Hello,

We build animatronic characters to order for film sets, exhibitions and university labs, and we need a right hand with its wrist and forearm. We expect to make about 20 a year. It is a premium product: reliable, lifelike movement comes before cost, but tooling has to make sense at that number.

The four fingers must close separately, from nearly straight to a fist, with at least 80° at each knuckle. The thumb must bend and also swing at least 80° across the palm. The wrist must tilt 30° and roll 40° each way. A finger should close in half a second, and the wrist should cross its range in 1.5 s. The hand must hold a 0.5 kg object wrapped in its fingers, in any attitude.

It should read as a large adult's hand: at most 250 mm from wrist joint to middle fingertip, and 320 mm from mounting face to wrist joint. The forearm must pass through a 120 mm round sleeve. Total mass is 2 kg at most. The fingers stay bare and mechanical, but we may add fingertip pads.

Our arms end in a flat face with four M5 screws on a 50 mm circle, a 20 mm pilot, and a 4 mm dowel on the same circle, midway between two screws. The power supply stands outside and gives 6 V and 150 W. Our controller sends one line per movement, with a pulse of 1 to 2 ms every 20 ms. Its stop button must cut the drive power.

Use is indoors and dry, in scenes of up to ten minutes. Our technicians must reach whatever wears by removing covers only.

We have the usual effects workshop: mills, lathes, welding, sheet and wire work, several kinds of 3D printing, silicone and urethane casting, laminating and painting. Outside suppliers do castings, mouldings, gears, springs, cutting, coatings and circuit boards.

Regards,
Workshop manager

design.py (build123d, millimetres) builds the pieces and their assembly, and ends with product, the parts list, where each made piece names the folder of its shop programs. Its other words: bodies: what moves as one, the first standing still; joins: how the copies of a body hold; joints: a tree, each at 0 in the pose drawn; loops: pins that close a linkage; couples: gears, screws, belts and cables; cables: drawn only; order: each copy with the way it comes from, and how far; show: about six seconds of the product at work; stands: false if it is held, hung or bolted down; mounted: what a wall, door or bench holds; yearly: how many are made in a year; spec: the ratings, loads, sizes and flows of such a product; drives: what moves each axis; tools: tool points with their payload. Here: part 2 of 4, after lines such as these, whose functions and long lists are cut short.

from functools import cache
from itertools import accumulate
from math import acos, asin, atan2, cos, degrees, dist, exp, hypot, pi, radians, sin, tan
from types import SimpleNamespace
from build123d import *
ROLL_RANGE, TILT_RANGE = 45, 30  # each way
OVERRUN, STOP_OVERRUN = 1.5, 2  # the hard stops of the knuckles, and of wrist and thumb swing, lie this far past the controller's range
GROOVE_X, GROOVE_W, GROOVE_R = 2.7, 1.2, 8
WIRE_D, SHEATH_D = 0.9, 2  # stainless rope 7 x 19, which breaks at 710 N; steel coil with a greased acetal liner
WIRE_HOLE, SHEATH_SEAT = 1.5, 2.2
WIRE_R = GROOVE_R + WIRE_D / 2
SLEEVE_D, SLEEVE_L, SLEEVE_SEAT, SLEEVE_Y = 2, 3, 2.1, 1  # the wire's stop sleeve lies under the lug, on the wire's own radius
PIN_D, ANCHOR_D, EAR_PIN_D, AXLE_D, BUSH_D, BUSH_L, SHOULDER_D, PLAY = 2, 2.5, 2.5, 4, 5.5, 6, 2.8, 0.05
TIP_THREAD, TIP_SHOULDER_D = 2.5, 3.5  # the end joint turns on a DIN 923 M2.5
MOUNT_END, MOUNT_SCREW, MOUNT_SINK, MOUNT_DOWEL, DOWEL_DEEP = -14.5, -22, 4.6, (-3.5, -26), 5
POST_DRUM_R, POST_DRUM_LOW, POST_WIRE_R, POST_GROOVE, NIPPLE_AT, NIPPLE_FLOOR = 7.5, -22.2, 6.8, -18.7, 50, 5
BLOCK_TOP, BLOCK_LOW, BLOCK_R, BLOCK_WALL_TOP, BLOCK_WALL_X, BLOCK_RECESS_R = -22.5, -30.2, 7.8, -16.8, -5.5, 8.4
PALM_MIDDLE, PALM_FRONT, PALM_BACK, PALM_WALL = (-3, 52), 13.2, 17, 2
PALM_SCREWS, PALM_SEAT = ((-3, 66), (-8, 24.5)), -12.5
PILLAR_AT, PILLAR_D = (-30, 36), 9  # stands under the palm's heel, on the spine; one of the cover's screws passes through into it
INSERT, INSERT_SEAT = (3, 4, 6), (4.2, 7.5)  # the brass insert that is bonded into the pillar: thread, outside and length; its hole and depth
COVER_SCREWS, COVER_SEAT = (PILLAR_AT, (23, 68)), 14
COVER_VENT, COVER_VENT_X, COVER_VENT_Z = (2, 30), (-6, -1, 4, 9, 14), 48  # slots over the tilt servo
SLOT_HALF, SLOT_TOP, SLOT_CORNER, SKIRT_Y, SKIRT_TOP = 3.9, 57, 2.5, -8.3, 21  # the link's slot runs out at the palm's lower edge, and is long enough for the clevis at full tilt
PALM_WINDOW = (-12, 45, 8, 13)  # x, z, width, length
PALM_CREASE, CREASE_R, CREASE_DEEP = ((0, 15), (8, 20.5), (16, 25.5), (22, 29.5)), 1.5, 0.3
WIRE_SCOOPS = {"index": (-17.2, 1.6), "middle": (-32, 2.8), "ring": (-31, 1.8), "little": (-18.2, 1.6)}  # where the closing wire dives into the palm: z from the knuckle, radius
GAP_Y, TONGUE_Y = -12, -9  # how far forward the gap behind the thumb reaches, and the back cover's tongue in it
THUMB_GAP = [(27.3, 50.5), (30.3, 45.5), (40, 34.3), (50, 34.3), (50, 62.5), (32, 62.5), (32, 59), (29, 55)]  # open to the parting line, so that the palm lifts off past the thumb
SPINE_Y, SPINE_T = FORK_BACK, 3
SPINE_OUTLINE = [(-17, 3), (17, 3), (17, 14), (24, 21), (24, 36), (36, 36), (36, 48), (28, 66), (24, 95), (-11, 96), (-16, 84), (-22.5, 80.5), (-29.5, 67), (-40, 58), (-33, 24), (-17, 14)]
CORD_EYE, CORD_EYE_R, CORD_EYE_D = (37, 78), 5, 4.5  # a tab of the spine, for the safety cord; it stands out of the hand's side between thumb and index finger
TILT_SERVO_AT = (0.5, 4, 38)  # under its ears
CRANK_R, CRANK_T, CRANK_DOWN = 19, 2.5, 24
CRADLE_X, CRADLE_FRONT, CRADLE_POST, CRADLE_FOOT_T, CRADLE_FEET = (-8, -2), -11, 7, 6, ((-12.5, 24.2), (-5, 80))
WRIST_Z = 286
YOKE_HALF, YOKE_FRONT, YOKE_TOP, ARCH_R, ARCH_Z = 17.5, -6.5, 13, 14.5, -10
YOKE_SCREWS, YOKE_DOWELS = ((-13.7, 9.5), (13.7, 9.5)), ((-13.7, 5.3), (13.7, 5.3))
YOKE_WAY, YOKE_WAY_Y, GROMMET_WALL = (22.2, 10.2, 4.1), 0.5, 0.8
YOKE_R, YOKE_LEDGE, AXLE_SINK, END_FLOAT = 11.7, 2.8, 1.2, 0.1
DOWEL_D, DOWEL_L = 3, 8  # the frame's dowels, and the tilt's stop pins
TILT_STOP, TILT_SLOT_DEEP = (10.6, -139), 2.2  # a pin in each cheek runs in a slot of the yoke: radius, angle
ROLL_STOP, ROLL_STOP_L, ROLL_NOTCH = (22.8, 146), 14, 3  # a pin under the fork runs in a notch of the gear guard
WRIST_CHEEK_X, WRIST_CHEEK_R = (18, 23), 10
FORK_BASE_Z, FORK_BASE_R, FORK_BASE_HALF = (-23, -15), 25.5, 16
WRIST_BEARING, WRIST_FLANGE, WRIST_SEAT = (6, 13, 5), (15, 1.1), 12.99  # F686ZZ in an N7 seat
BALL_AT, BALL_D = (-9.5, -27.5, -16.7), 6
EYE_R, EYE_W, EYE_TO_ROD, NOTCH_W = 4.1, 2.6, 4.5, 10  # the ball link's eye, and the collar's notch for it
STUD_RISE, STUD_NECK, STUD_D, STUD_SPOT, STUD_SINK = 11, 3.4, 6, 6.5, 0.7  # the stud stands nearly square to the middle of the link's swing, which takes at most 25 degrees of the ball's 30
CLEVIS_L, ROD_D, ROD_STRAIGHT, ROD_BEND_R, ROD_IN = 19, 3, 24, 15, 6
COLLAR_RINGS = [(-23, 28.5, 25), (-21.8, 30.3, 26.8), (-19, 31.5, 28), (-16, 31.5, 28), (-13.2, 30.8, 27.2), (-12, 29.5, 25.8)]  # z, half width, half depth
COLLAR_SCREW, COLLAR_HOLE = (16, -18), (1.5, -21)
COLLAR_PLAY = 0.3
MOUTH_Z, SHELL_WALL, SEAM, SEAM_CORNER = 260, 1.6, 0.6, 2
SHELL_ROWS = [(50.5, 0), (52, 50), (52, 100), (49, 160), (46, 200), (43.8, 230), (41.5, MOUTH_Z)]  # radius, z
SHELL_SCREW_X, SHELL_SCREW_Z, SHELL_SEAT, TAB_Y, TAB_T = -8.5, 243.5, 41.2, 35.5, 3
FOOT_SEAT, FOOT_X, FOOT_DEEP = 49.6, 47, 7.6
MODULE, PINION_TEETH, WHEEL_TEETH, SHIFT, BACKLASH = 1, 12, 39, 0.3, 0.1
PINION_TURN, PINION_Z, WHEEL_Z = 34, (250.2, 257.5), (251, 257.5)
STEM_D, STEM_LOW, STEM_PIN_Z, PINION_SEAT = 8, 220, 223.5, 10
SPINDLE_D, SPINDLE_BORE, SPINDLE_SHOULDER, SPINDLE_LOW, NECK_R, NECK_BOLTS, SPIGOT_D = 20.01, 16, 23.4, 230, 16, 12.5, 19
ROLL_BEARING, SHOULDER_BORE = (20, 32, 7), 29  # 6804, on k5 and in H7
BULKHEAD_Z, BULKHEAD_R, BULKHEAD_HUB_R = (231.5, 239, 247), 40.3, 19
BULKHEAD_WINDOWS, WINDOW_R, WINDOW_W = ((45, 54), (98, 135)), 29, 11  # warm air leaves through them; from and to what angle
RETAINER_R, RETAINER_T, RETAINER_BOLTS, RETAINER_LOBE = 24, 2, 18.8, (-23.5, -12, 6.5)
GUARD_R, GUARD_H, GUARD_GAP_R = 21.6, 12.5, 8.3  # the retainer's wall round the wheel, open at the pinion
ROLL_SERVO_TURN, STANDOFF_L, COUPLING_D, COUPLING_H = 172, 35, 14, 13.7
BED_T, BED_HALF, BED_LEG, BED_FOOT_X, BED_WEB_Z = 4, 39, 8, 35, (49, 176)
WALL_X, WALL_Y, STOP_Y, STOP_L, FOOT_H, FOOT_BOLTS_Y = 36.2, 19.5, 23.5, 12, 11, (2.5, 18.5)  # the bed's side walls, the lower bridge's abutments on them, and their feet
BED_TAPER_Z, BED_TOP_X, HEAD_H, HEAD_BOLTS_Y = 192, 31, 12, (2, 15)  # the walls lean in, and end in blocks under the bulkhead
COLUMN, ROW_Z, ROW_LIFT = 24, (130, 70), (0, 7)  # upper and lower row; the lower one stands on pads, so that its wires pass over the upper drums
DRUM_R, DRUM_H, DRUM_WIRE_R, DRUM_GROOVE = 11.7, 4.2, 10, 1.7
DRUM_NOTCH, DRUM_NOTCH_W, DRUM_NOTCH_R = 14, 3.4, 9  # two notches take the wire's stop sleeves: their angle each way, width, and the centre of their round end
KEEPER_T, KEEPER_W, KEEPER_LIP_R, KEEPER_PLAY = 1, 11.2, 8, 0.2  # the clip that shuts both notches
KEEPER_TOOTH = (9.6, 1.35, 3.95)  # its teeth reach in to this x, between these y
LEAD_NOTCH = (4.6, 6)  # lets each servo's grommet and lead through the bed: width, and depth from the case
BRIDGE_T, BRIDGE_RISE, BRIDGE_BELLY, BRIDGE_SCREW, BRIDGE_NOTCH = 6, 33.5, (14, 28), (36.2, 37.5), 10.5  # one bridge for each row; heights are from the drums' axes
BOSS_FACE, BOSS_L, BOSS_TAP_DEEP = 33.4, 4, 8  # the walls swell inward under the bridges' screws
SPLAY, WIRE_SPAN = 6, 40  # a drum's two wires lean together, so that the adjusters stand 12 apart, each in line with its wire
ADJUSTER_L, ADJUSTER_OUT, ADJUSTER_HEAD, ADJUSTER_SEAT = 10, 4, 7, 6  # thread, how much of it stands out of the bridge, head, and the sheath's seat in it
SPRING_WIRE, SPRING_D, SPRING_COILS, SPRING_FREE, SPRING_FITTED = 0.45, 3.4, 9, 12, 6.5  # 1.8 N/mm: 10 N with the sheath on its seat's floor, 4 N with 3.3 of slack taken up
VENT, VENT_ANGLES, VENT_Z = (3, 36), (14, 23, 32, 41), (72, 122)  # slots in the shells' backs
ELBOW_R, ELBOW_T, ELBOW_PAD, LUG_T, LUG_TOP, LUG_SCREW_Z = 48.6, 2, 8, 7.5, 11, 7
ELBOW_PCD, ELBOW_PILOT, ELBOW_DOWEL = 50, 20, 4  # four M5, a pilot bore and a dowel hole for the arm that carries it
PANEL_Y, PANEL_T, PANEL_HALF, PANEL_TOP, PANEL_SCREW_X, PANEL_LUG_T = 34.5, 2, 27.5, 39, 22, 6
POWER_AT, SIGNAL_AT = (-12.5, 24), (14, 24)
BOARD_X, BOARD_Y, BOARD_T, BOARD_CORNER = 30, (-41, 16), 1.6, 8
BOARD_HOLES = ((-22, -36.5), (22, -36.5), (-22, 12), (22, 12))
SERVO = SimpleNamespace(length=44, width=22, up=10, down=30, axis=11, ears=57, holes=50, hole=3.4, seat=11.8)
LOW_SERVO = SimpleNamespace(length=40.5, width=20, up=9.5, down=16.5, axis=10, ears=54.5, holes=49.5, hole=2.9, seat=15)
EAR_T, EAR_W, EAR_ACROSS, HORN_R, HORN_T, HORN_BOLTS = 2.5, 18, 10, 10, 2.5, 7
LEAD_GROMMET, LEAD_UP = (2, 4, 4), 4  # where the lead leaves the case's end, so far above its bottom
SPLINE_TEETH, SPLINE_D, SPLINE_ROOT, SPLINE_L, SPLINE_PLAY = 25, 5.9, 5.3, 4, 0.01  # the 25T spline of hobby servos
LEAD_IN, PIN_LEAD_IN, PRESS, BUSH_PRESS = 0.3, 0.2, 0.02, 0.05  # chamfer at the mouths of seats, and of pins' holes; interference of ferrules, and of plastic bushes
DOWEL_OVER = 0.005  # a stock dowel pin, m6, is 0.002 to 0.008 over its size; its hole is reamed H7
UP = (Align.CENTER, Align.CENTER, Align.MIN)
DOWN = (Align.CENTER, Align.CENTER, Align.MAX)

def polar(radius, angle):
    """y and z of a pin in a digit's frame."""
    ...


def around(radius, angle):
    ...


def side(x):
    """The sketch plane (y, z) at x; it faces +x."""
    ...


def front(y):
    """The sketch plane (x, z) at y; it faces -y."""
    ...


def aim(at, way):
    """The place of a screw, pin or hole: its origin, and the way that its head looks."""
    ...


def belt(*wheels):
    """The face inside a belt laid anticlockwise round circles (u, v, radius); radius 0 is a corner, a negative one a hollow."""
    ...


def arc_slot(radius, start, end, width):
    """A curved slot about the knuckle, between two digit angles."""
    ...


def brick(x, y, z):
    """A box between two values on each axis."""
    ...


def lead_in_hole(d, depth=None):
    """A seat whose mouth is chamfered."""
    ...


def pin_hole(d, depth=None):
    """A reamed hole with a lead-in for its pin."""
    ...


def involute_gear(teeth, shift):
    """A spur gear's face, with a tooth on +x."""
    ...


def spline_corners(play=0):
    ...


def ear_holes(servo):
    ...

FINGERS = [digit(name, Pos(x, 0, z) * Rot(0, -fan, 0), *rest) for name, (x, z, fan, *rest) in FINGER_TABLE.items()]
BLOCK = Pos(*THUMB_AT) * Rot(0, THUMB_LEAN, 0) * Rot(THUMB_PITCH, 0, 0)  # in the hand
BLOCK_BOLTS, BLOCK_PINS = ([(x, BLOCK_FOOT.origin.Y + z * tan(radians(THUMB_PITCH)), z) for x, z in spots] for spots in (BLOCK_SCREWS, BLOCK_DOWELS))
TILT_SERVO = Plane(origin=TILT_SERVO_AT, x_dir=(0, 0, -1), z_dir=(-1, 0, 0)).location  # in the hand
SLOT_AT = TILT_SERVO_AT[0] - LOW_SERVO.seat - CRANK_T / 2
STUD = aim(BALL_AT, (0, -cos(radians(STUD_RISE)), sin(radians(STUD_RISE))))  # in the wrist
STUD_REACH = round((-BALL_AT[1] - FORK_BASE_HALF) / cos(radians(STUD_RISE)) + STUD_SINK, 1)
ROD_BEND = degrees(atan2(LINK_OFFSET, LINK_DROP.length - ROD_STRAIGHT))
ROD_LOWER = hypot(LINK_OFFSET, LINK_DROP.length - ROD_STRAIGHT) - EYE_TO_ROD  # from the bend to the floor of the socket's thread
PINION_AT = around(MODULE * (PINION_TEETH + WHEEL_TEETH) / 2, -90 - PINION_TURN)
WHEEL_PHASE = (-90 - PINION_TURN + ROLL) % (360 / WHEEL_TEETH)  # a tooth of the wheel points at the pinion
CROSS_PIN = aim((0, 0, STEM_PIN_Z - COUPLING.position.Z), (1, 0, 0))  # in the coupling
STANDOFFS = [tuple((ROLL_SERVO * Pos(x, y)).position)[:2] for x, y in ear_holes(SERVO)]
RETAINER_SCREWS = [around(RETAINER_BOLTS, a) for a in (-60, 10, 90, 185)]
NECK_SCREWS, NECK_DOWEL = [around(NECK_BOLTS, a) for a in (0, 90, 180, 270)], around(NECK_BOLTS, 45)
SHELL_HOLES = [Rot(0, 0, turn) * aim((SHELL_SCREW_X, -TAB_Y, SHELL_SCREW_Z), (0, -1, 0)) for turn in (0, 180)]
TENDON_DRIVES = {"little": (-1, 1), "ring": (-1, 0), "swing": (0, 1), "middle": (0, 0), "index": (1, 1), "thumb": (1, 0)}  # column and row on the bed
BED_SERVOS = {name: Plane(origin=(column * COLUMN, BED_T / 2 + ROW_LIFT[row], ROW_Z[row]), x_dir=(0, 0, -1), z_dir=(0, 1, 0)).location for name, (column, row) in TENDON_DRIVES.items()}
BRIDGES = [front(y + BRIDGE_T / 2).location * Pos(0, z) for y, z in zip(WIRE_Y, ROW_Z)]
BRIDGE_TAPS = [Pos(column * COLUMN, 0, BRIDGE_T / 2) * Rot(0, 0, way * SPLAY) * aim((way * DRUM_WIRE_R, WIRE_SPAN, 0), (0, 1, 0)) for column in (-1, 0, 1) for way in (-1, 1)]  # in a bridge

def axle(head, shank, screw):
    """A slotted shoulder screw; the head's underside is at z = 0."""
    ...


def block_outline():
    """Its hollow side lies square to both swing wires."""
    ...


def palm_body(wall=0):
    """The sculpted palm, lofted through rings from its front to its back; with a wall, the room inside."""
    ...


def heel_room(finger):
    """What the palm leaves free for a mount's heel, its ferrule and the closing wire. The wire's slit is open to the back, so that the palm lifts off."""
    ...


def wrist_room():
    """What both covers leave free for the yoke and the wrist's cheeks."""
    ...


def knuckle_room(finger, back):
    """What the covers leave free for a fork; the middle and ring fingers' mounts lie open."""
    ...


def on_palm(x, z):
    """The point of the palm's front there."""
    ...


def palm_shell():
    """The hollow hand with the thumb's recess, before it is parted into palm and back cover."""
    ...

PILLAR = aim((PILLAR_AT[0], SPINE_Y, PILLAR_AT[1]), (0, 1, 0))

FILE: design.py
@cache
def make_palm():
    with BuildPart() as pillar:  # holds the heel, which the link's slot parts from the rest
        with Locations(PILLAR):
            Cylinder(PILLAR_D / 2, 30, align=DOWN)
            lead_in_hole(*INSERT_SEAT)
        add(palm_body(PALM_WALL / 2), mode=Mode.INTERSECT)
    with BuildPart() as palm:
        add(palm_shell())
        split(bisect_by=front(SPINE_Y - 0.2), keep=Keep.TOP)
        add(pillar.part)
        add([room for finger in FINGERS for room in knuckle_room(finger, 20)], mode=Mode.SUBTRACT)
        add(wrist_room(), mode=Mode.SUBTRACT)
        add([room for finger in FINGERS for room in heel_room(finger)], mode=Mode.SUBTRACT)
        with BuildSketch(front(SPINE_Y)):
            Polygon(*THUMB_GAP, align=None)
        extrude(amount=SPINE_Y - GAP_Y, mode=Mode.SUBTRACT)
        with BuildSketch(BLOCK * Pos(0, 0, BLOCK_LOW)):  # room for the thumb block
            add(block_outline())
            offset(amount=0.4)
        extrude(amount=BLOCK_WALL_TOP + 0.2 - BLOCK_LOW, mode=Mode.SUBTRACT)
        for finger in FINGERS:
            z, radius = WIRE_SCOOPS[finger.name]
            with Locations(finger.in_hand * front(-WIRE_R).location * Pos(GROOVE_X, z)):
                Cone(radius - 0.4, radius + 0.6, 7, align=UP, mode=Mode.SUBTRACT)
        with BuildLine(mode=Mode.PRIVATE):
            crease = Spline([on_palm(x, z) - (0, CREASE_R + (0.1 if (x, z) in PALM_CREASE[::3] else -CREASE_DEEP), 0) for x, z in PALM_CREASE])
        with BuildSketch(Plane(crease @ 0, z_dir=crease % 0)):
            Circle(CREASE_R)
        sweep(path=crease, mode=Mode.SUBTRACT)
        with BuildSketch(front(0)):  # the link's slot, and the window beside it
            with Locations((SLOT_AT, 0)):
                RectangleRounded(2 * SLOT_HALF, 2 * SLOT_TOP, SLOT_CORNER)
            with Locations(PALM_WINDOW[:2]):
                SlotOverall(PALM_WINDOW[3], PALM_WINDOW[2], rotation=90)
        extrude(amount=25, mode=Mode.SUBTRACT)
        with Locations(*[front(PALM_SEAT) * Pos(x, z) for x, z in PALM_SCREWS]):
            Cylinder(8.6 / 2, 10, align=UP, mode=Mode.SUBTRACT)
            Cylinder(4.4 / 2, 10, mode=Mode.SUBTRACT)
        with Locations(aim((14.5, -15.5, 25.5), (-0.5, -1, 0.3)), aim((26.5, -13.5, 48.5), (0.2, -1, 0.2))):  # resin drain, and the oil hole over the swing wire
            Cylinder(3.4 / 2, 10, mode=Mode.SUBTRACT)
    return palm.part


@cache
def make_back_cover():
    # Closes the back of the hand
    back = SPINE_Y + SPINE_T
    with BuildPart() as room:  # the cover's own side of the parting line, and a tongue that closes the palm's side behind the thumb
        with BuildSketch(front(SPINE_Y)):
            Polygon(*THUMB_GAP, align=None)
            offset(amount=-0.2)
            add(Pos(1.6, 0) * Polygon(*SPINE_OUTLINE, align=None, mode=Mode.PRIVATE), mode=Mode.SUBTRACT)
        extrude(amount=SPINE_Y - TONGUE_Y)
        add(brick((-60, 60), (SPINE_Y, 30), (0, 110)))
    with BuildPart() as cover:
        add(palm_shell())
        add(room.part, mode=Mode.INTERSECT)
        add([knuckle_room(finger, back + 0.3)[0] for finger in FINGERS], mode=Mode.SUBTRACT)
        add(brick((CORD_EYE[0] - 9.5, 60), (0, back + 0.3), (CORD_EYE[1] - CORD_EYE_R - 0.3, CORD_EYE[1] + CORD_EYE_R + 0.3)), mode=Mode.SUBTRACT)  # the cord's eye comes out here
        add(wrist_room(), mode=Mode.SUBTRACT)
        with Locations(*[finger.in_hand * aim((0, back, MOUNT_SCREW), (0, 1, 0)) for finger in FINGERS]):
            Cylinder(3.2, 2, align=UP, mode=Mode.SUBTRACT)
        with Locations(*[front(COVER_SEAT) * Pos(x, z) for x, z in COVER_SCREWS]):
            Cylinder(6.2 / 2, 10, align=DOWN, mode=Mode.SUBTRACT)
            Cylinder(3.4 / 2, 10, mode=Mode.SUBTRACT)
        with BuildSketch(front(COVER_SEAT)):  # the tilt servo's heat leaves here; air comes in by the link's slot
            with Locations(*[(x, COVER_VENT_Z) for x in COVER_VENT_X]):
                SlotOverall(COVER_VENT[1], COVER_VENT[0], rotation=90)
        extrude(amount=-10, mode=Mode.SUBTRACT)
    return cover.part


def on_spine(place, *point):
    at = (place * Pos(*point)).position
    return round(at.X, 2), round(at.Z, 2)


SPINE_M3 = [*(on_spine(f.in_hand, 0, 0, MOUNT_SCREW) for f in FINGERS), *YOKE_SCREWS, *CRADLE_FEET, *(on_spine(BLOCK, *at) for at in BLOCK_BOLTS)]
SPINE_DOWELS = [*(on_spine(f.in_hand, MOUNT_DOWEL[0], 0, MOUNT_DOWEL[1]) for f in FINGERS), *YOKE_DOWELS, *(on_spine(BLOCK, *at) for at in BLOCK_PINS)]
SPINE = front(SPINE_Y + SPINE_T).location


@cache
def make_spine():
    # It lies flat: x and y are the hand's x and z
    x, _, z = TILT_SERVO_AT
    low, high = z - LOW_SERVO.axis - 0.5, z - LOW_SERVO.axis + LOW_SERVO.length + 0.5
    with BuildPart() as spine:
        with BuildSketch() as plate:
            Polygon(*SPINE_OUTLINE, align=None)
            fillet(plate.vertices(), 2)
            add(belt((CORD_EYE[0] - 15, CORD_EYE[1], CORD_EYE_R), (*CORD_EYE, CORD_EYE_R)))
            with BuildSketch(mode=Mode.SUBTRACT) as window:  # for the tilt servo, its crank and its cradle
                Polygon((-20, low), (-8.5, low), (-8.5, low - 8), (3.5, low - 8), (3.5, low), (x + LOW_SERVO.down + 0.5, low), (x + LOW_SERVO.down + 0.5, high), (3.5, high), (3.5, high + 7.3), (-9.7, high + 7.3), (-9.7, z + 11), (-20, z + 11), align=None)
                fillet(window.vertices(), 0.8)
        extrude(amount=SPINE_T)
        with Locations(CORD_EYE):
            Hole(CORD_EYE_D / 2)
        chamfer(spine.edges().filter_by(GeomType.CIRCLE).filter_by(lambda e: abs(e.radius - CORD_EYE_D / 2) < 0.01), 0.8)  # so that its edges don't cut the cord
        for spots, size in (([*SPINE_M3, PILLAR_AT], 3.2), (SPINE_DOWELS, PIN_D), (COVER_SCREWS[1:], 3)):  # the last is M3
            with Locations(*spots):
                Hole(size / 2)
    return spine.part


CRADLE_EARS = [(TILT_SERVO * Pos(x, y, EAR_T)).position for x, y in ear_holes(LOW_SERVO)]
CRADLE_GAP = (TILT_SERVO_AT[2] - LOW_SERVO.axis - 0.3, TILT_SERVO_AT[2] - LOW_SERVO.axis + LOW_SERVO.length + 0.3)
CRADLE_BAR, CRADLE_BACK = TILT_SERVO_AT[1] - LOW_SERVO.width / 2 - 0.3, TILT_SERVO_AT[1] + EAR_W / 2 - 0.5


@cache
def make_servo_cradle():
    # Holds the tilt servo by its ears, and takes the palm's two screws
    (upper, lower), (left, right), (low, high), (side_foot, top_foot) = PALM_SCREWS, CRADLE_X, CRADLE_GAP, CRADLE_FEET
    with BuildPart() as cradle:
        with BuildSketch(front(CRADLE_BACK)):  # posts
            with Locations(*[((left + right) / 2, z) for z in (low - CRADLE_POST / 2, high + CRADLE_POST / 2)]):
                Rectangle(right - left, CRADLE_POST)
        extrude(amount=CRADLE_BACK - CRADLE_BAR)
        with BuildSketch(front(CRADLE_BAR)):  # the bar across the servo's front
            add(belt((*lower, lower[1] - low + CRADLE_POST), (right, low - CRADLE_POST, 0), (right + 20, 50, -20), (*upper, 3.8), (right, high + CRADLE_POST, 0), (left, high + CRADLE_POST, 0), (left - 30, 50, -30)))
        extrude(amount=CRADLE_BAR - CRADLE_FRONT)
        with BuildSketch(front(SPINE_Y)):  # feet
            add(belt((*side_foot, CRADLE_POST / 2), (left, low - CRADLE_POST, 0), (left, low, 0)))
            add(belt((*top_foot, (right - left) / 2), (left, high + CRADLE_POST, 0), (right, high + CRADLE_POST, 0)))
        extrude(amount=CRADLE_FOOT_T)
        with Locations(*[front(SPINE_Y) * Pos(x, z) for x, z in CRADLE_FEET]):
            Hole(3 / 2, 7)  # M3
        with Locations(*[front(CRADLE_FRONT) * Pos(x, z) for x, z in PALM_SCREWS]):
            Hole(4 / 2, 7)  # M4
        with Locations(*[aim(at, (1, 0, 0)) for at in CRADLE_EARS]):
            Hole(2.5 / 2, 6)  # M2.5
    return cradle.part


@cache
def make_crank():
    with BuildPart() as crank:
        with BuildSketch() as arm:
            add(belt((0, 0, 5.5), (CRANK_R, 0, 2.6)))
            Circle(HORN_R - 0.5)
            fillet(arm.vertices().filter_by(lambda v: 5 < v.X < 10 and abs(v.Y) > 1), 3)
        extrude(amount=CRANK_T)
        Hole(6 / 2)
        with Locations((0, HORN_BOLTS), (0, -HORN_BOLTS)):
            Hole(3.2 / 2)
        with Locations((CRANK_R, 0)):
            Hole((PIN_D + PLAY) / 2)
    return crank.part


# ---------------------------------------------------------------- wrist
def tilt_slot():
    """The cheeks' stop pins meet its ends."""
    reach = TILT_RANGE + STOP_OVERRUN
    return arc_slot(TILT_STOP[0], TILT_STOP[1] - reach, TILT_STOP[1] + reach, DOWEL_D + 0.2)


def yoke_profile():
    """Before the spine's seat is cut."""
    with BuildSketch() as profile:
        Circle(YOKE_R)
        with Locations((0, YOKE_TOP)):
            Rectangle(2 * YOKE_R, YOKE_TOP, align=(Align.CENTER, Align.MAX))
        with Locations((YOKE_FRONT, 0)):
            Rectangle(2 * YOKE_R, 4 * YOKE_R, align=(Align.MAX, Align.CENTER), mode=Mode.SUBTRACT)
        fillet(profile.vertices().sort_by(Axis.Y)[0], 4)
    return profile.sketch


@cache
def make_wrist_yoke():
    with BuildPart() as yoke:
        extrude(side(-YOKE_HALF) * yoke_profile(), 2 * YOKE_HALF)
        add(brick((-20, 20), (SPINE_Y, 20), (YOKE_LEDGE, 20)), mode=Mode.SUBTRACT)  # the spine's seat
        for way in (-1, 1):
            extrude(side(way * YOKE_HALF) * tilt_slot(), -way * TILT_SLOT_DEEP, mode=Mode.SUBTRACT)
        with Locations(front(0) * Pos(0, ARCH_Z)):
            Hole(ARCH_R)
        with BuildSketch():  # the sheaths' way
            with Locations((0, YOKE_WAY_Y)):
                RectangleRounded(*YOKE_WAY)
        extrude(amount=YOKE_TOP, both=True, mode=Mode.SUBTRACT)
        with Locations(*[aim((way * YOKE_HALF, 0, 0), (way, 0, 0)) for way in (-1, 1)]):
            Hole(4 / 2, 10)  # M4
            Hole(WRIST_BEARING[0] / 2, AXLE_SINK)
        with Locations(*[aim((x, SPINE_Y, z), (0, 1, 0)) for x, z in YOKE_SCREWS]):
            Hole(3 / 2, 7)  # M3
        with Locations(*[aim((x, SPINE_Y, z), (0, 1, 0)) for x, z in YOKE_DOWELS]):
            Hole((PIN_D + PLAY) / 2, DOWEL_DEEP)
    return yoke.part


@cache
def make_yoke_grommet():
    # Keeps the sheaths and the tilt servo's lead off the yoke's edges
    def way(more):
        length, width, radius = YOKE_WAY
        return Pos(0, YOKE_WAY_Y, 0) * RectangleRounded(length + 2 * more, width + 2 * more, radius + more, mode=Mode.PRIVATE)

    flange, sleeve, bore = way(1), way(-0.1), way(-0.1 - GROMMET_WALL)
    with BuildPart() as grommet:
        extrude(Pos(0, 0, YOKE_TOP) * flange, 1)
        extrude(Pos(0, 0, YOKE_TOP) * sleeve, 1.5 - YOKE_TOP)
        extrude(bore, 2 * YOKE_TOP, mode=Mode.SUBTRACT)
        fillet(grommet.faces().sort_by(Axis.Z)[-1].inner_wires()[0].edges(), 0.7)
        with Locations(front(0) * Pos(0, ARCH_Z)):
            Hole(ARCH_R)
    return grommet.part


COLLAR_TAP = aim((COLLAR_SCREW[0], -FORK_BASE_HALF, COLLAR_SCREW[1]), (0, -1, 0))
STUD_SEAT = STUD * Pos(0, 0, -STUD_REACH)
TILT_STOPS = [aim((way * WRIST_CHEEK_X[1], *polar(*TILT_STOP)), (way, 0, 0)) for way in (-1, 1)]


@cache
def make_wrist_fork():
    low, high = FORK_BASE_Z
    with BuildPart() as fork:
        with BuildSketch(Plane.XY.offset(low)):
            Circle(FORK_BASE_R)
            Rectangle(2 * WRIST_CHEEK_X[1], 2 * FORK_BASE_HALF, mode=Mode.INTERSECT)
        extrude(amount=high - low)
        for way in (-1, 1):
            extrude(side(way * WRIST_CHEEK_X[0]) * belt((-WRIST_CHEEK_R, high, 0), (WRIST_CHEEK_R, high, 0), (0, 0, WRIST_CHEEK_R)), way * (WRIST_CHEEK_X[1] - WRIST_CHEEK_X[0]))
        with Locations(*[aim((way * WRIST_CHEEK_X[1], 0, 0), (way, 0, 0)) for way in (-1, 1)]):
            lead_in_hole(WRIST_SEAT, 6)
        with Locations(aim((0, 0, low), (0, 0, -1))):
            lead_in_hole(SPIGOT_D, high - low)
        with Locations((0, 0, high)):
            with Locations(*NECK_SCREWS):
                Hole(3.2 / 2, high - low)
            with Locations(NECK_DOWEL):
                Hole((DOWEL_D + PLAY) / 2, high - low)
        with Locations(aim((*around(*ROLL_STOP), low), (0, 0, -1))):
            pin_hole(DOWEL_D, high - low)
        with Locations(*TILT_STOPS):
            pin_hole(DOWEL_D, 6)
        with Locations(COLLAR_TAP):
            Hole(2.5 / 2, 6.5)  # M2.5
        with Locations(STUD_SEAT):
            Cylinder(STUD_SPOT / 2, 3, align=UP, mode=Mode.SUBTRACT)
            Hole(3 / 2, 6)  # M3
    return fork.part


WRIST_AXLE = ((8.2, 1.5), (WRIST_BEARING[0] - 0.01, WRIST_CHEEK_X[1] + WRIST_FLANGE[1] + END_FLOAT - YOKE_HALF + AXLE_SINK), (4, 5.3))


@cache
def make_wrist_axle():
    """Its shoulder bears in the yoke and its head stays clear of the bearing, so that tightening it can't preload the balls."""
    return axle(*WRIST_AXLE)


@cache
def make_link_rod():
    """In the clevis's frame. Hard-drawn push rod wire, because its kink bends it under load; M3 is rolled on both ends."""
    top, knee = (0, 0, ROD_IN - CLEVIS_L), (0, 0, -ROD_STRAIGHT)
    with BuildPart() as rod:
        with BuildLine():
            FilletPolyline(top, knee, (ROD_LOWER * sin(radians(ROD_BEND)), 0, -ROD_STRAIGHT - ROD_LOWER * cos(radians(ROD_BEND))), radius=ROD_BEND_R)
        with BuildSketch(Plane.XY.offset(top[2])):
            Circle(ROD_D / 2)
        sweep()
    return rod.part


@cache
def make_collar():
    ball_x, ball_y, ball_z = BALL_AT
    with BuildPart() as collar:
        for z, wide, deep in COLLAR_RINGS:
            with BuildSketch(Plane.XY.offset(z)):
                Ellipse(wide, deep)
        loft()
        for z, ahead, behind in ((FORK_BASE_Z[0], 0, 2 * COLLAR_PLAY), (FORK_BASE_Z[1], 1.8, 1.8)):  # its screw draws it onto the fork's front flat
            with BuildSketch(Plane.XY.offset(z)):
                Circle(FORK_BASE_R + COLLAR_PLAY)
                with Locations((0, (behind - ahead) / 2)):
                    Rectangle(60, 2 * FORK_BASE_HALF + ahead + behind, mode=Mode.INTERSECT)
            extrude(amount=12, mode=Mode.SUBTRACT)
        chamfer(collar.faces().sort_by(Axis.Z)[0].inner_wires()[0].edges(), 0.5)
        with BuildSketch(side(ball_x - NOTCH_W / 2)):  # the notch for the link
            Polygon((-35, -25), (ball_y + 5, -25), (ball_y + 5, ball_z), (ball_y + 9, -11), (-35, -11), align=None)
        extrude(amount=NOTCH_W, mode=Mode.SUBTRACT)
        with Locations(STUD):
            Cylinder(STUD_SPOT / 2, 2 * STUD_REACH, mode=Mode.SUBTRACT)
        with Locations((*COLLAR_HOLE, COLLAR_RINGS[-1][0])):
            Hole(1.5 / 2, 3)
        with Locations(front(-FORK_BASE_HALF - 2) * Pos(*COLLAR_SCREW)):
            Cylinder(5 / 2, 12, align=UP, mode=Mode.SUBTRACT)
            Cylinder(2.8 / 2, 6, mode=Mode.SUBTRACT)
    return collar.part


SPINDLE_TOP = WRIST_Z + FORK_BASE_Z[0]
SPINDLE_CLIP_Z = BULKHEAD_Z[2] - 2 * ROLL_BEARING[2] - 1.3


@cache
def make_spindle():
    # The wrist's hollow shaft, with its gear wheel
    with BuildPart() as spindle:
        extrude(Pos(0, 0, WHEEL_Z[0]) * Rot(0, 0, WHEEL_PHASE) * involute_gear(WHEEL_TEETH, -SHIFT), WHEEL_Z[1] - WHEEL_Z[0])
        for radius, z0, z1 in ((SPINDLE_D / 2, SPINDLE_LOW, BULKHEAD_Z[2]), (SPINDLE_SHOULDER / 2, BULKHEAD_Z[2], WHEEL_Z[0]), (NECK_R, WHEEL_Z[1], SPINDLE_TOP), ((SPIGOT_D - 0.04) / 2, SPINDLE_TOP, SPINDLE_TOP + 2)):
            with Locations((0, 0, z0)):
                Cylinder(radius, z1 - z0, align=UP)
        rims = spindle.edges().filter_by(GeomType.CIRCLE).sort_by(Axis.Z)
        chamfer([rims[0], rims[-1]], LEAD_IN)
        with BuildSketch(Plane.XY.offset(SPINDLE_CLIP_Z)):  # circlip DIN 471 20 x 1.2
            Circle(SPINDLE_D)
            Circle(19 / 2, mode=Mode.SUBTRACT)
        extrude(amount=1.3, mode=Mode.SUBTRACT)
        with Locations((0, 0, SPINDLE_TOP)):
            Hole(SPINDLE_BORE / 2)
        with Locations(*[(x, y, SPINDLE_TOP) for x, y in NECK_SCREWS]):
            Hole(3 / 2, 6)  # M3
        with Locations((*NECK_DOWEL, SPINDLE_TOP)):
            pin_hole(DOWEL_D, DOWEL_L / 2)
    return spindle.part


@cache
def make_cable_liner():
    # Hangs by its head on the spindle's end, and keeps the cables off the metal
    seat = SPINDLE_TOP + 2
    with BuildPart() as liner:
        with Locations((0, 0, seat)):
            Cylinder(SPINDLE_BORE / 2 - 0.1, seat - SPINDLE_LOW, align=DOWN)
            Cylinder(SPIGOT_D / 2 - 0.3, WRIST_Z + FORK_BASE_Z[1] - seat, align=UP)
        with Locations((0, 0, WRIST_Z + FORK_BASE_Z[1])):
            CounterSinkHole(SPINDLE_BORE / 2 - 0.1 - GROMMET_WALL, SPINDLE_BORE / 2 + 0.3, counter_sink_angle=60)
    return liner.part


@cache
def make_pinion():
    with BuildPart() as pinion:
        extrude(Pos(0, 0, PINION_Z[0]) * involute_gear(PINION_TEETH, SHIFT), PINION_Z[1] - PINION_Z[0])
        with Locations((0, 0, PINION_Z[0])):
            Cylinder((STEM_D - 0.03) / 2, PINION_Z[0] - STEM_LOW, align=DOWN)
        chamfer(pinion.edges().sort_by(Axis.Z)[0], LEAD_IN)
        with Locations(aim((0, 0, STEM_PIN_Z), (1, 0, 0))):  # the coupling's cross pin
            Hole((ANCHOR_D + PLAY) / 2)
    return pinion.part


@cache
def make_coupling():
    # Joins the roll servo's spline to the pinion's stem
    with BuildPart() as coupling:
        Cylinder(COUPLING_D / 2, COUPLING_H, align=UP)
        chamfer(coupling.edges().filter_by(GeomType.CIRCLE).sort_by(Axis.Z)[-1], LEAD_IN)
        with BuildSketch():
            Polygon(*spline_corners(SPLINE_PLAY), align=None)
        extrude(amount=DRUM_H, mode=Mode.SUBTRACT)
        with Locations((0, 0, COUPLING_H)):
            lead_in_hole(STEM_D, COUPLING_H - DRUM_H)
        with Locations(CROSS_PIN * Pos(0, 0, COUPLING_D / 2)):
            pin_hole(ANCHOR_D)
    return coupling.part


# ---------------------------------------------------------------- forearm
BED_HEADS = [(way * BED_TOP_X, y) for way in (-1, 1) for y in HEAD_BOLTS_Y]
BED_DOWELS = [(way * BED_TOP_X, sum(HEAD_BOLTS_Y) / 2) for way in (-1, 1)]
CAP_SINK = (7.5, 4.3)  # the counterbore of an M4 cap screw

@cache
def make_bulkhead():
    # Carries the roll bearings and the roll servo, and takes the shells' upper screws
    low, under, top = BULKHEAD_Z
    with BuildPart() as bulkhead:
        with BuildSketch(Plane.XY.offset(under)):
            Circle(BULKHEAD_R)
            Rectangle(3 * BULKHEAD_R, 2 * TAB_Y, mode=Mode.INTERSECT)  # flats for the shells' tabs
        extrude(amount=top - under)
        with BuildSketch(Plane.XY.offset(under)):
            Circle(BULKHEAD_HUB_R)
        extrude(amount=low - under)
        for start, end in BULKHEAD_WINDOWS:
            extrude(Plane.XY.offset(under) * arc_slot(WINDOW_R, start - 90, end - 90, WINDOW_W), top - under, mode=Mode.SUBTRACT)
        with Locations((0, 0, top)):
            CounterBoreHole(SHOULDER_BORE / 2, ROLL_BEARING[1] / 2, 2 * ROLL_BEARING[2])
            lead_in_hole(ROLL_BEARING[1], 1)
            with Locations(PINION_AT):
                lead_in_hole(PINION_SEAT)
            with Locations(*RETAINER_SCREWS):
                Hole(2.5 / 2, 5.5)  # M2.5
            with Locations(*STANDOFFS):
                Hole(3 / 2)  # M3
            with Locations(*BED_HEADS):
                CounterBoreHole(4.5 / 2, CAP_SINK[0] / 2, CAP_SINK[1])
            with Locations(*BED_DOWELS):
                Hole((DOWEL_D + PLAY) / 2)
        with Locations(*SHELL_HOLES):
            Hole(4 / 2, 7)  # M4
    return bulkhead.part


def roll_notch():
    """The fork's stop pin meets its ends."""
    reach = ROLL_RANGE + STOP_OVERRUN
    return arc_slot(ROLL_STOP[0], ROLL_STOP[1] - 90 - reach, ROLL_STOP[1] - 90 + reach, DOWEL_D + 0.2)


@cache
def make_retainer():
    """Holds the roll bearings down, keeps fingers from the wheel's teeth, and stops the roll."""
    with BuildPart() as retainer:
        extrude(belt((0, 0, RETAINER_R), RETAINER_LOBE, (*PINION_AT, GUARD_GAP_R + 0.5)), RETAINER_T)
        with BuildSketch(Plane.XY.offset(RETAINER_T)):
            Circle(RETAINER_R)
            Circle(GUARD_R, mode=Mode.SUBTRACT)
            with Locations(PINION_AT):
                Circle(GUARD_GAP_R, mode=Mode.SUBTRACT)
        extrude(amount=GUARD_H - RETAINER_T)
        extrude(Pos(0, 0, GUARD_H) * roll_notch(), -ROLL_NOTCH, mode=Mode.SUBTRACT)
        Hole(SHOULDER_BORE / 2)
        with Locations(PINION_AT):
            Hole(PINION_SEAT / 2 + 0.25)
        with Locations(*RETAINER_SCREWS):
            Hole(2.7 / 2)
    return retainer.part


BED_EARS = [place * Pos(x, y, 0) for place in BED_SERVOS.values() for x, y in ear_holes(SERVO)]
BRIDGE_HOLES = [(way * BRIDGE_SCREW[0], BRIDGE_SCREW[1]) for way in (-1, 1)]
BRIDGE_SEATS = [bridge * aim((x, y, BRIDGE_T), (0, 0, -1)) for bridge in BRIDGES for x, y in BRIDGE_HOLES]
BED_FEET = [(way * BED_FOOT_X, y) for way in (-1, 1) for y in FOOT_BOLTS_Y]
ROW_MIDDLE = [z - SERVO.axis + SERVO.length / 2 for z in ROW_Z]


def mirrored(half):
    """The corners of an outline, from those on its +x side."""
    return [*half, *[(-x, y) for x, y in reversed(half)]]


def bed_channel(floor):
    """The room between the bed's walls, open at both ends; down at the floor, the lower row's pads stand across it."""
    foot, head, foot_top, head_low = BED_FOOT_X - BED_LEG / 2, BED_TOP_X - BED_LEG / 2, ELBOW_PAD + FOOT_H, BULKHEAD_Z[1] - HEAD_H
    lean = BED_HALF - BED_TOP_X - BED_LEG / 2
    ramp = BOSS_L / 2 + WALL_X - BOSS_FACE
    bosses = [(x, z + BRIDGE_SCREW[1] + rise) for z in sorted(ROW_Z) for x, rise in ((WALL_X, -ramp), (BOSS_FACE, -BOSS_L / 2), (BOSS_FACE, BOSS_L / 2), (WALL_X, ramp))]
    half = [(foot, -10), (foot, foot_top), (WALL_X, foot_top + 4), *bosses, (WALL_X, BED_TAPER_Z), (WALL_X - lean, head_low), (head, head_low), (head, MOUTH_Z)]
    with BuildSketch() as room:
        Polygon(*mirrored(half), align=None)
        if floor:
            Polygon(*mirrored([(BED_HALF, BED_WEB_Z[0] + 1), (BED_HALF, ROW_MIDDLE[1] + SERVO.ears / 2)]), align=None, mode=Mode.SUBTRACT)
        fillet(room.vertices().filter_by(lambda v: abs(v.X) > foot + 0.1), 3.1)
    return room.sketch


def bridge_notch():
    """The upper bridge lies in both walls, and bears on the notch's lower flank."""
    with BuildSketch() as notch:
        with Locations((0, ROW_Z[0] + BRIDGE_RISE)):
            Rectangle(3 * BED_HALF, BRIDGE_NOTCH, align=(Align.CENTER, Align.MIN))
    return notch.sketch


@cache
def make_servo_bed():
    # A channel from the elbow plate to the bulkhead: its walls take the wires' pull and the hand's weight
    foot, head, head_low, top = BED_FOOT_X - BED_LEG / 2, BED_TOP_X - BED_LEG / 2, BULKHEAD_Z[1] - HEAD_H, BULKHEAD_Z[1]
    (web, shoulder), abutment = BED_WEB_Z, ROW_Z[1] + BRIDGE_RISE
    half = [(foot, web), (foot, ELBOW_PAD), (BED_HALF, ELBOW_PAD), (BED_HALF, BED_TAPER_Z), (head + BED_LEG, head_low), (head + BED_LEG, top), (head, top), (head, shoulder)]
    with BuildPart() as bed:
        with BuildSketch(front(STOP_Y)) as outline:
            Polygon(*mirrored(half), align=None)
            fillet(outline.vertices().filter_by(lambda v: abs(v.X) <= foot and web <= v.Y <= shoulder), 6)
        extrude(amount=STOP_Y + BED_T / 2)
        for y, floor in ((BED_T / 2 + ROW_LIFT[1], False), (BED_T / 2, True)):
            extrude(front(y) * bed_channel(floor), -STOP_Y, mode=Mode.SUBTRACT)
        for z in ((ELBOW_PAD + FOOT_H, abutment - STOP_L), (abutment, top)):  # only the feet and the lower bridge's abutments keep the full height
            add(brick((-BED_HALF, BED_HALF), (WALL_Y, STOP_Y), z), mode=Mode.SUBTRACT)
        extrude(front(BRIDGE_SEATS[0].position.Y) * bridge_notch(), -STOP_Y, mode=Mode.SUBTRACT)
        with BuildSketch(front(STOP_Y)):
            with Locations(*[(0, z) for z in ROW_MIDDLE]):
                RectangleRounded(2 * COLUMN + SERVO.width + 0.6, SERVO.length + 0.6, 2.2)
            with Locations(*[(column * COLUMN, ROW_Z[row] - SERVO.axis) for column, row in TENDON_DRIVES.values()]):
                SlotOverall(2 * LEAD_NOTCH[1], LEAD_NOTCH[0], rotation=90)
        extrude(amount=STOP_Y + BED_T, mode=Mode.SUBTRACT)
        with Locations(*BED_EARS):
            Hole(3 / 2, BED_T + ROW_LIFT[1])  # M3
        with Locations(*BRIDGE_SEATS):
            Hole(2.5 / 2, BOSS_TAP_DEEP)  # M2.5
        with Locations(*[aim((x, y, ELBOW_PAD), (0, 0, -1)) for x, y in BED_FEET], *[Pos(x, y, top) for x, y in BED_HEADS]):
            Hole(4 / 2, 8.6)  # M4
        with Locations(*[(x, y, top) for x, y in BED_DOWELS]):
            pin_hole(DOWEL_D, DOWEL_L / 2)
    return bed.part


@cache
def make_bridge():
    # Takes a row's six adjusters, each on a facet square to its wire, with room for a spanner on every nut. It lies flat: x and y are the forearm's x and z, from the drums' axes
    valley = WIRE_SPAN / cos(radians(SPLAY))
    ridge = valley + COLUMN / 2 * tan(radians(SPLAY))
    half = [BRIDGE_BELLY, (BOSS_FACE, BRIDGE_RISE), (BED_HALF, BRIDGE_RISE), (BED_HALF, ridge), (1.5 * COLUMN, ridge), (COLUMN, valley), (COLUMN / 2, ridge)]
    corners = mirrored(half)
    with BuildPart() as bridge:
        with BuildSketch():
            Polygon(*corners[:len(half)], (0, valley), *corners[len(half):], align=None)
        extrude(amount=BRIDGE_T)
        with Locations(*BRIDGE_TAPS):
            Hole(3 / 2, WIRE_SPAN / 2)  # M3
        with Locations(*BRIDGE_HOLES):
            Hole(2.7 / 2)
    return bridge.part


@cache
def make_drum():
    # Sits right on the servo's spline, with its groove close over the servo's bearing. Each end of the wire lies in the groove, and its stop sleeve in a notch
    with BuildPart() as wheel:
        with BuildSketch():
            Circle(DRUM_R)
            Polygon(*spline_corners(SPLINE_PLAY), align=None, mode=Mode.SUBTRACT)
            with Locations(*[Rot(0, 0, way * DRUM_NOTCH) * Pos(DRUM_R, 0) for way in (-1, 1)]):
                SlotCenterToCenter(2 * (DRUM_R - DRUM_NOTCH_R), DRUM_NOTCH_W, mode=Mode.SUBTRACT)
        extrude(amount=DRUM_H)
        with BuildSketch(Plane.XY.offset(DRUM_GROOVE - GROOVE_W / 2)):
            Circle(2 * DRUM_R)
            Circle(DRUM_WIRE_R - WIRE_D / 2, mode=Mode.SUBTRACT)
        extrude(amount=GROOVE_W, mode=Mode.SUBTRACT)
    return wheel.part


@cache
def make_drum_keeper():
    # Slides over the drum's rim and shuts both sleeves in, from outside, above and below. Its teeth stand in the notches, and the spline screw holds it
    inner, top, under = DRUM_R + KEEPER_PLAY, DRUM_H + KEEPER_T, -KEEPER_PLAY
    with BuildPart() as keeper:
        with BuildSketch(Plane.XY.offset(under - KEEPER_T)):
            SlotCenterToCenter(2 * DRUM_R, KEEPER_W)
            Circle(inner + KEEPER_T, mode=Mode.INTERSECT)
            with Locations((-KEEPER_W / 2, 0)):
                Rectangle(2 * DRUM_R, 2 * DRUM_R, align=(Align.MAX, Align.CENTER), mode=Mode.SUBTRACT)
        extrude(amount=top - under + KEEPER_T)
        with Locations((0, 0, under)):
            Cylinder(inner, DRUM_H - under, align=UP, mode=Mode.SUBTRACT)
            add(brick((-DRUM_R, KEEPER_LIP_R), (-DRUM_R, DRUM_R), (-KEEPER_T, 0)), mode=Mode.SUBTRACT)
        reach, near, far = KEEPER_TOOTH
        for way in (-1, 1):
            add(brick((reach, inner), sorted((way * near, way * far)), (DRUM_GROOVE + SLEEVE_D / 2 + KEEPER_PLAY, DRUM_H)))
        with Locations((0, 0, top)):
            Hole(3.4 / 2, KEEPER_T)
    return keeper.part


@cache
def make_take_up_spring():
    # Lies round the sheath, between the adjuster's head and the sheath's collar. A working wire pulls its sheath onto the seat's floor; the idle one's is pushed out, and takes up the slack
    with BuildPart() as spring:
        Cylinder(SPRING_D / 2, SPRING_FITTED, align=UP)
        Hole(SPRING_D / 2 - SPRING_WIRE)
    return spring.part


FOOT_SCREW_Y = BED_T / 2 + LUG_T / 2
ELBOW_BOLTS = [around(ELBOW_PCD / 2, a) for a in (45, 135, 225, 315)]
PANEL_LUGS = [aim((way * PANEL_SCREW_X, PANEL_Y, LUG_SCREW_Z), (0, 1, 0)) for way in (-1, 1)]
FOOT_HOLES = [aim((way * FOOT_X, FOOT_SCREW_Y, LUG_SCREW_Z), (way, 0, 0)) for way in (-1, 1)]


@cache
def make_elbow_plate():
    # The mounting face. Two pads join the bed's feet to the mounting bolts, and lugs carry board, panel and shells
    low, high, lug = FOOT_SCREW_Y - LUG_T / 2, FOOT_SCREW_Y + LUG_T / 2, BED_HALF + 0.2
    pad = belt((*ELBOW_BOLTS[3], 4.5), (FOOT_X - 3, low - 3, -3), (FOOT_X, low, 0), (FOOT_X, high, 0), (FOOT_X - 3, high + 3, -3), (*BED_FEET[3], 5), (*ELBOW_BOLTS[0], 4.5))
    with BuildPart() as plate:
        Cylinder(ELBOW_R, ELBOW_T, align=UP)
        with BuildSketch():
            add(pad)
            mirror(about=Plane.YZ)
        extrude(amount=ELBOW_PAD)
        with BuildSketch():
            with Locations(*BOARD_HOLES):
                Circle(3.2)
            with Locations(*[(way * (FOOT_X + lug) / 2, FOOT_SCREW_Y) for way in (-1, 1)]):
                RectangleRounded(FOOT_X - lug, LUG_T, 0.5)
            with Locations(*[(way * PANEL_SCREW_X, PANEL_Y - PANEL_LUG_T / 2) for way in (-1, 1)]):
                RectangleRounded(8, PANEL_LUG_T, 0.5)
        extrude(amount=LUG_TOP)
        Hole(ELBOW_PILOT / 2)
        with Locations((ELBOW_PCD / 2, 0)):
            Hole(ELBOW_DOWEL / 2)
        with Locations(*ELBOW_BOLTS):
            Hole(5 / 2)  # M5
        with Locations(*BOARD_HOLES):
            Hole(3 / 2)  # M3
        with Locations(*[aim((x, y, 0), (0, 0, -1)) for x, y in BED_FEET]):
            CounterBoreHole(4.5 / 2, CAP_SINK[0] / 2, CAP_SINK[1], ELBOW_PAD)
        with Locations(*PANEL_LUGS):
            Cylinder(3 / 2, PANEL_LUG_T, align=DOWN, mode=Mode.SUBTRACT)  # M3
        with Locations(*FOOT_HOLES):
            Hole(4 / 2, FOOT_DEEP)  # M4
    return plate.part


PANEL = front(PANEL_Y + PANEL_T).location
PANEL_SCREWS = [(way * PANEL_SCREW_X, LUG_SCREW_Z) for way in (-1, 1)]


@cache
def make_socket_panel():
    # It lies flat: x and y are the forearm's x and z
    with BuildPart() as panel:
        with BuildSketch():
            with Locations((0, (ELBOW_T + PANEL_TOP) / 2)):
                RectangleRounded(2 * PANEL_HALF, PANEL_TOP - ELBOW_T, 3)
        extrude(amount=PANEL_T)
        for spots, size in (([POWER_AT], 20.2), ([SIGNAL_AT], 16.2), (PANEL_SCREWS, 3.4)):  # WS20 and GX16
            with Locations(*spots):
                Hole(size / 2)
    return panel.part


@cache
def make_power_board():
    # Stop relay, branch fuses and servo headers
    with BuildPart() as board:
        with BuildSketch():
            with Locations((0, sum(BOARD_Y) / 2)):
                RectangleRounded(2 * BOARD_X, BOARD_Y[1] - BOARD_Y[0], BOARD_CORNER)
        extrude(amount=BOARD_T)
        with Locations(*BOARD_HOLES):
            Hole(3.2 / 2)
    return board.part


@cache
def forearm_body(wall=0):
    with BuildPart() as body:
        with BuildSketch(Plane.XZ):
            with BuildLine():
                curve = Spline([(radius - wall, z) for radius, z in SHELL_ROWS])
                Polyline(curve @ 1, (0, MOUTH_Z), (0, 0), curve @ 0)
            make_face()
        revolve(axis=Axis.Z)
    return body.part


def shell(back):
    """The half on -x; back is the way in y at which the sockets lie."""
    reach, tab_z = 6.5 - SHELL_SCREW_X, (SHELL_SCREW_Z - 6, SHELL_SCREW_Z + 5.5)
    with BuildPart() as lugs:  # a tab reaches under the other half, and lies between its pad and the bulkhead
        add([brick((-12, -SEAM / 2), (TAB_Y, 50), tab_z), brick((-reach, -2), (-50, -TAB_Y - TAB_T), tab_z)])
        add(brick((-PANEL_HALF - 4, -SEAM / 2), sorted((back * (PANEL_Y + PANEL_T + 0.5), back * 60)), (PANEL_TOP, PANEL_TOP + SHELL_WALL)))  # roof over the sockets
        add(forearm_body(SHELL_WALL / 2), mode=Mode.INTERSECT)
    with BuildPart() as tab:
        add(brick((-2, reach), (TAB_Y, TAB_Y + TAB_T), tab_z))
        add(forearm_body(SHELL_WALL + 0.2), mode=Mode.INTERSECT)
    with BuildPart() as half:
        add(forearm_body())
        add(forearm_body(SHELL_WALL), mode=Mode.SUBTRACT)
        split(bisect_by=side(-SEAM / 2), keep=Keep.BOTTOM)
        fillet(half.faces().sort_by(Axis.Z)[-1].edges().filter_by(GeomType.CIRCLE), 0.7)
        with BuildSketch(front(0)):  # the seam's corners at the mouth are rounded
            with Locations((-SEAM / 2 - SEAM_CORNER, MOUTH_Z + 0.1 - SEAM_CORNER)):
                Rectangle(2 * SEAM_CORNER, 2 * SEAM_CORNER, align=(Align.MIN, Align.MIN))
                Circle(SEAM_CORNER, mode=Mode.SUBTRACT)
        extrude(amount=50, both=True, mode=Mode.SUBTRACT)
        add([lugs.part, tab.part])
        with Locations(aim((-FOOT_X, back * FOOT_SCREW_Y, LUG_SCREW_Z), (-1, 0, 0))):
            Cylinder(4.2, 2, align=UP)
            with Locations((0, 0, FOOT_SEAT - FOOT_X)):
                Hole(4.4 / 2, 4)
                Cylinder(8.2 / 2, 4, align=UP, mode=Mode.SUBTRACT)
        with Locations(SHELL_HOLES[0] * Pos(0, 0, SHELL_SEAT - TAB_Y)):
            Cylinder(8.2 / 2, 4, align=UP, mode=Mode.SUBTRACT)
        with Locations(*SHELL_HOLES):
            Hole(4.4 / 2, 8)
        with BuildSketch(front(back * PANEL_Y)):  # window for the sockets
            RectangleRounded(2 * PANEL_HALF, 2 * PANEL_TOP, 5)
        extrude(amount=-back * 20, mode=Mode.SUBTRACT)
        for angle in VENT_ANGLES:  # cool air comes in beside the servos, and leaves by the mouth
            with BuildSketch(Plane(Rot(0, 0, back * angle) * front(back * PANEL_Y).location)):
                with Locations(*[(0, z) for z in VENT_Z]):
                    SlotOverall(VENT[1], VENT[0], rotation=90)
            extrude(amount=-back * 20, mode=Mode.SUBTRACT)
    return half.part


@cache
def make_left_shell():
    return shell(1)


@cache
def make_right_shell():
    """It stands turned by half a turn."""
    return shell(-1)


# ---------------------------------------------------------------- bought parts
HEADS = {"ISO7380": {2.5: (4.7, 1.4, 1.5), 3: (5.7, 1.65, 2), 4: (7.6, 2.2, 2.5)}, "ISO4762": {2: (3.8, 2, 1.5), 2.5: (4.5, 2.5, 2), 3: (5.5, 3, 2.5), 4: (7, 4, 3)}, "ISO7045": {2: (4, 1.6, 1.2)}}  # across, high, key
DIN923 = {2: (SHOULDER_D, 4.5, 1.2, 0.5, 2.5), 2.5: (TIP_SHOULDER_D, 5.5, 1.5, 0.6, 3.5)}  # shoulder, head across and high, slot, length of thread


@cache
def make_screw(standard, d, length):
    with BuildPart() as screw:
        Cylinder(d / 2, length, align=DOWN)
        chamfer(screw.edges().sort_by(Axis.Z)[0], 0.12 * d)
        across, high, key = HEADS[standard][d] if standard in HEADS else (d, 0, d / 2)
        if standard == "ISO4762":
            Cylinder(across / 2, high, align=UP)
        elif high:
            with BuildSketch(Plane.XZ):
                with BuildLine():
                    Polyline((0.7 * key, high), (0, high), (0, 0), (across / 2, 0), (across / 2, 0.2 * high))
                    RadiusArc((across / 2, 0.2 * high), (0.7 * key, high), -0.6 * across)
                make_face()
            revolve(axis=Axis.Z)
        with BuildSketch(Plane.XY.offset(high)):
            RegularPolygon(key / 2, 6, major_radius=False)
        extrude(amount=-0.45 * d, mode=Mode.SUBTRACT)
    return screw.part


@cache
def make_shoulder_screw(d, shoulder):
    """DIN 923; the shoulder bears at z = 0."""
    shoulder_d, across, high, slot, length = DIN923[d]
    with BuildPart() as screw:
        with Locations((0, 0, shoulder)):
            Cylinder(across / 2, high, align=UP)
        chamfer(screw.edges().sort_by(Axis.Z)[-1], 0.3)
        Cylinder(shoulder_d / 2, shoulder, align=UP)
        Cylinder(d / 2, length, align=DOWN)
        with Locations((0, 0, shoulder + high / 2)):
            Box(2 * across, slot, high, align=UP, mode=Mode.SUBTRACT)
    return screw.part


@cache
def make_dowel(d, length):
    with BuildPart() as pin:
        Cylinder((d + DOWEL_OVER) / 2, length, align=UP)
        chamfer(pin.edges().filter_by(GeomType.CIRCLE), 0.1 * d)
    return pin.part


@cache
def make_ring(bore, outside, length, flange=0, lip=1):
    """A bush, a spacer or a bearing's ring, standing on z = 0; its flange is at the top."""
    with BuildPart() as ring:
        Cylinder(outside / 2, length, align=UP)
        if flange:
            with Locations((0, 0, length)):
                Cylinder(flange / 2, lip, align=DOWN)
        Hole(bore / 2)
    return ring.part


@cache
def make_insert(d, outside, length):
    """Its mouth is at z = 0."""
    with BuildPart() as insert:
        Cylinder(outside / 2, length, align=DOWN)
        Hole(d / 2)
    return insert.part


@cache
def make_nut(d, flats, high):
    with BuildPart() as nut:
        with BuildSketch():
            RegularPolygon(flats / 2, 6, major_radius=False)
            Circle(d / 2, mode=Mode.SUBTRACT)
        extrude(amount=high)
    return nut.part


@cache
def make_circlip(groove, thick, wide, lug):
    """DIN 471."""
    with BuildPart() as clip:
        with BuildSketch():
            with Locations((0, 0.2 * wide)):
                Circle(groove / 2 + 0.8 * wide)
            with Locations((0, -groove / 2 - lug / 2 + 0.5)):
                RectangleRounded(2.4 * lug, lug + 0.5, 0.8)
            Circle(groove / 2, mode=Mode.SUBTRACT)
            Rectangle(0.6 * lug, groove, align=(Align.CENTER, Align.MAX), mode=Mode.SUBTRACT)
            with Locations(*[(way * 0.75 * lug, -groove / 2 - lug / 2 + 0.3) for way in (-1, 1)]):
                Circle(0.18 * lug, mode=Mode.SUBTRACT)
        extrude(amount=thick)
    return clip.part


def servo_case(servo):
    middle = servo.axis - servo.length / 2
    with BuildPart() as case:
        with BuildSketch(Plane.XY.offset(-servo.down)):
            with Locations((middle, 0)):
                RectangleRounded(servo.length, servo.width, 1.5)
        extrude(amount=servo.down + servo.up)
        with BuildSketch():
            with Locations((middle, 0)):
                RectangleRounded(servo.ears, EAR_W, 1.5)
            with Locations(*ear_holes(servo)):
                Circle(servo.hole / 2, mode=Mode.SUBTRACT)
        extrude(amount=EAR_T)
        with Locations((servo.axis + LEAD_GROMMET[0] / 2, 0, LEAD_UP - servo.down)):
            Box(*LEAD_GROMMET)
        with Locations((0, 0, servo.up)):
            Cylinder(13 / 2, 1.5, align=UP)
            with Locations((0, 0, 1.5)):
                Hole(6 / 2, 4)
    return case.part


@cache
def make_servo_case():
    return servo_case(SERVO)


@cache
def make_servo_output():
    """The shaft, whose spline stands on a collar at z = 0."""
    with BuildPart() as output:
        Cylinder(7 / 2, 0.25, align=DOWN)
        Cylinder(SPLINE_D / 2, SERVO.seat - SERVO.up + 2.4, align=DOWN)
        with BuildSketch():
            Polygon(*spline_corners(), align=None)
        extrude(amount=SPLINE_L)
        with Locations((0, 0, SPLINE_L)):
            Hole(3 / 2, 6.5)  # M3
    return output.part


@cache
def make_tilt_servo_case():
    return servo_case(LOW_SERVO)


@cache
def make_tilt_servo_output():
    """The splined shaft with its aluminium disc horn, whose face is z = 0."""
    with BuildPart() as output:
        Cylinder(HORN_R, HORN_T, align=DOWN)
        Cylinder(7.6 / 2, LOW_SERVO.seat - LOW_SERVO.up - 1.6, align=DOWN)
        Cylinder(SPLINE_D / 2, LOW_SERVO.seat - LOW_SERVO.up + 2.4, align=DOWN)
        Hole(5.2 / 2, 1)
        with PolarLocations(HORN_BOLTS, 4):
            Hole(3 / 2)  # M3
    return output.part


@cache
def make_adjuster():
    """A hollow M3 screw whose head seats the sheath."""
    with BuildPart() as adjuster:
        Cylinder(3 / 2, ADJUSTER_L, align=DOWN)
        with BuildSketch():
            RegularPolygon(4 / 2, 6, major_radius=False)
        extrude(amount=ADJUSTER_HEAD)
        with Locations((0, 0, ADJUSTER_HEAD)):
            CounterBoreHole(1.3 / 2, SHEATH_SEAT / 2, ADJUSTER_SEAT)
    return adjuster.part


@cache
def make_ferrule():
    """Its shoulder bears at z = 0."""
    with BuildPart() as ferrule:
        Cylinder((SHEATH_D + PRESS) / 2, 4.5, align=UP)
        Cylinder(3 / 2, 3.8, align=DOWN)
        with Locations(aim((0, 0, -3.8), (0, 0, -1))):
            CounterBoreHole(1.2 / 2, SHEATH_SEAT / 2, 3)
    return ferrule.part


@cache
def make_nipple():
    """Silver-soldered on the middle of the swing wire."""
    with BuildPart() as nipple:
        Cylinder(2 / 2, 2.6, align=UP)
        with Locations(aim((0, 0, POST_WIRE_R - NIPPLE_FLOOR), (1, 0, 0))):
            Hole(1 / 2)
    return nipple.part


@cache
def make_standoff():
    with BuildPart() as standoff:
        with BuildSketch():
            RegularPolygon(5 / 2, 6, major_radius=False)
        extrude(amount=-STANDOFF_L)
        Cylinder(3 / 2, 6, align=UP)
        with Locations((0, 0, -STANDOFF_L)):
            Cylinder(3 / 2, 8, align=UP, mode=Mode.SUBTRACT)
    return standoff.part


@cache
def make_clevis():
    with BuildPart() as clevis:
        extrude(side(-3) * belt((0, 0, 2.7), (-2.5, -12, 0), (2.5, -12, 0)), 6)
        chamfer(clevis.edges().filter_by(Axis.Y).group_by(Axis.Z)[0], 0.7)
        with Locations((0, 0, -CLEVIS_L)):
            Cylinder(4.8 / 2, CLEVIS_L - 12, align=UP)
            Cylinder(ROD_D / 2, ROD_IN, align=UP, mode=Mode.SUBTRACT)
        with Locations((0, 0, -10)):
            Box(CRANK_T + 0.2, 10, 20, align=UP, mode=Mode.SUBTRACT)
        with Locations(side(0)):
            Hole(PIN_D / 2)  # M2 in the far cheek
    return clevis.part


@cache
def make_clevis_pin():
    """Its slotted end is at z = 0, and its far end is threaded."""
    with BuildPart() as pin:
        Cylinder(PIN_D / 2, 6, align=DOWN)
        chamfer(pin.edges().sort_by(Axis.Z)[0], 0.2)
        Box(PIN_D, 0.3, 0.7, align=DOWN, mode=Mode.SUBTRACT)
    return pin.part


@cache
def make_ball_socket():
    with BuildPart() as socket:
        with BuildSketch(front(EYE_W / 2)):
            Circle(EYE_R)
        extrude(amount=EYE_W)
        with Locations((0, 0, EYE_TO_ROD - 0.3)):
            Cone(1.25, 4.2 / 2, 1, align=DOWN)
            Cylinder(4.2 / 2, ROD_IN + 0.3, align=UP)
        with Locations((0, 0, EYE_TO_ROD)):
            Cylinder(ROD_D / 2, ROD_IN, align=UP, mode=Mode.SUBTRACT)
        Sphere(BALL_D / 2 + 0.03, mode=Mode.SUBTRACT)
    return socket.part


@cache
def make_ball_stud():
    with BuildPart() as stud:
        Sphere(BALL_D / 2)
        Cylinder(STUD_NECK / 2, 4, align=DOWN)
        with Locations((0, 0, -4)):
            Cone(STUD_D / 2, STUD_NECK / 2, 3, align=DOWN)
        with Locations((0, 0, -STUD_REACH)):
            Cylinder(STUD_D / 2, STUD_REACH - 7, align=UP)
            Cylinder(3 / 2, 5, align=DOWN)
        with BuildSketch(Plane.XY.offset(BALL_D / 2)):  # for the key that screws it in, through the link's eye
            RegularPolygon(2.5 / 2, 6, major_radius=False)
        extrude(amount=-2.5, mode=Mode.SUBTRACT)
    return stud.part


@cache
def make_panel_socket(thread, pins, pin_d):
    """A round socket; its flange bears on the panel's back at z = 0."""
    with BuildPart() as socket:
        Cylinder(thread / 2, 12, align=UP)
        Cylinder(thread / 2, 8, align=DOWN)
        Cylinder(thread / 2 + 2, 2.5, align=DOWN)
        with Locations((0, 0, 1)):
            Cylinder(thread / 2 - 1.5, 12, align=UP, mode=Mode.SUBTRACT)
            with Locations((0, thread / 2 - 1.5)):
                Box(2.2, 1.2, 12, align=UP, mode=Mode.SUBTRACT)  # key
        with Locations((0, 0, -13)):
            with PolarLocations(0.275 * thread, pins, 45):
                Cylinder(pin_d / 2, 23, align=UP)
    return socket.part


# ---------------------------------------------------------------- places of screws and pins
X, Y, Z = Vector(1, 0, 0), Vector(0, 1, 0), Vector(0, 0, 1)
SIDES = (-1, 1)
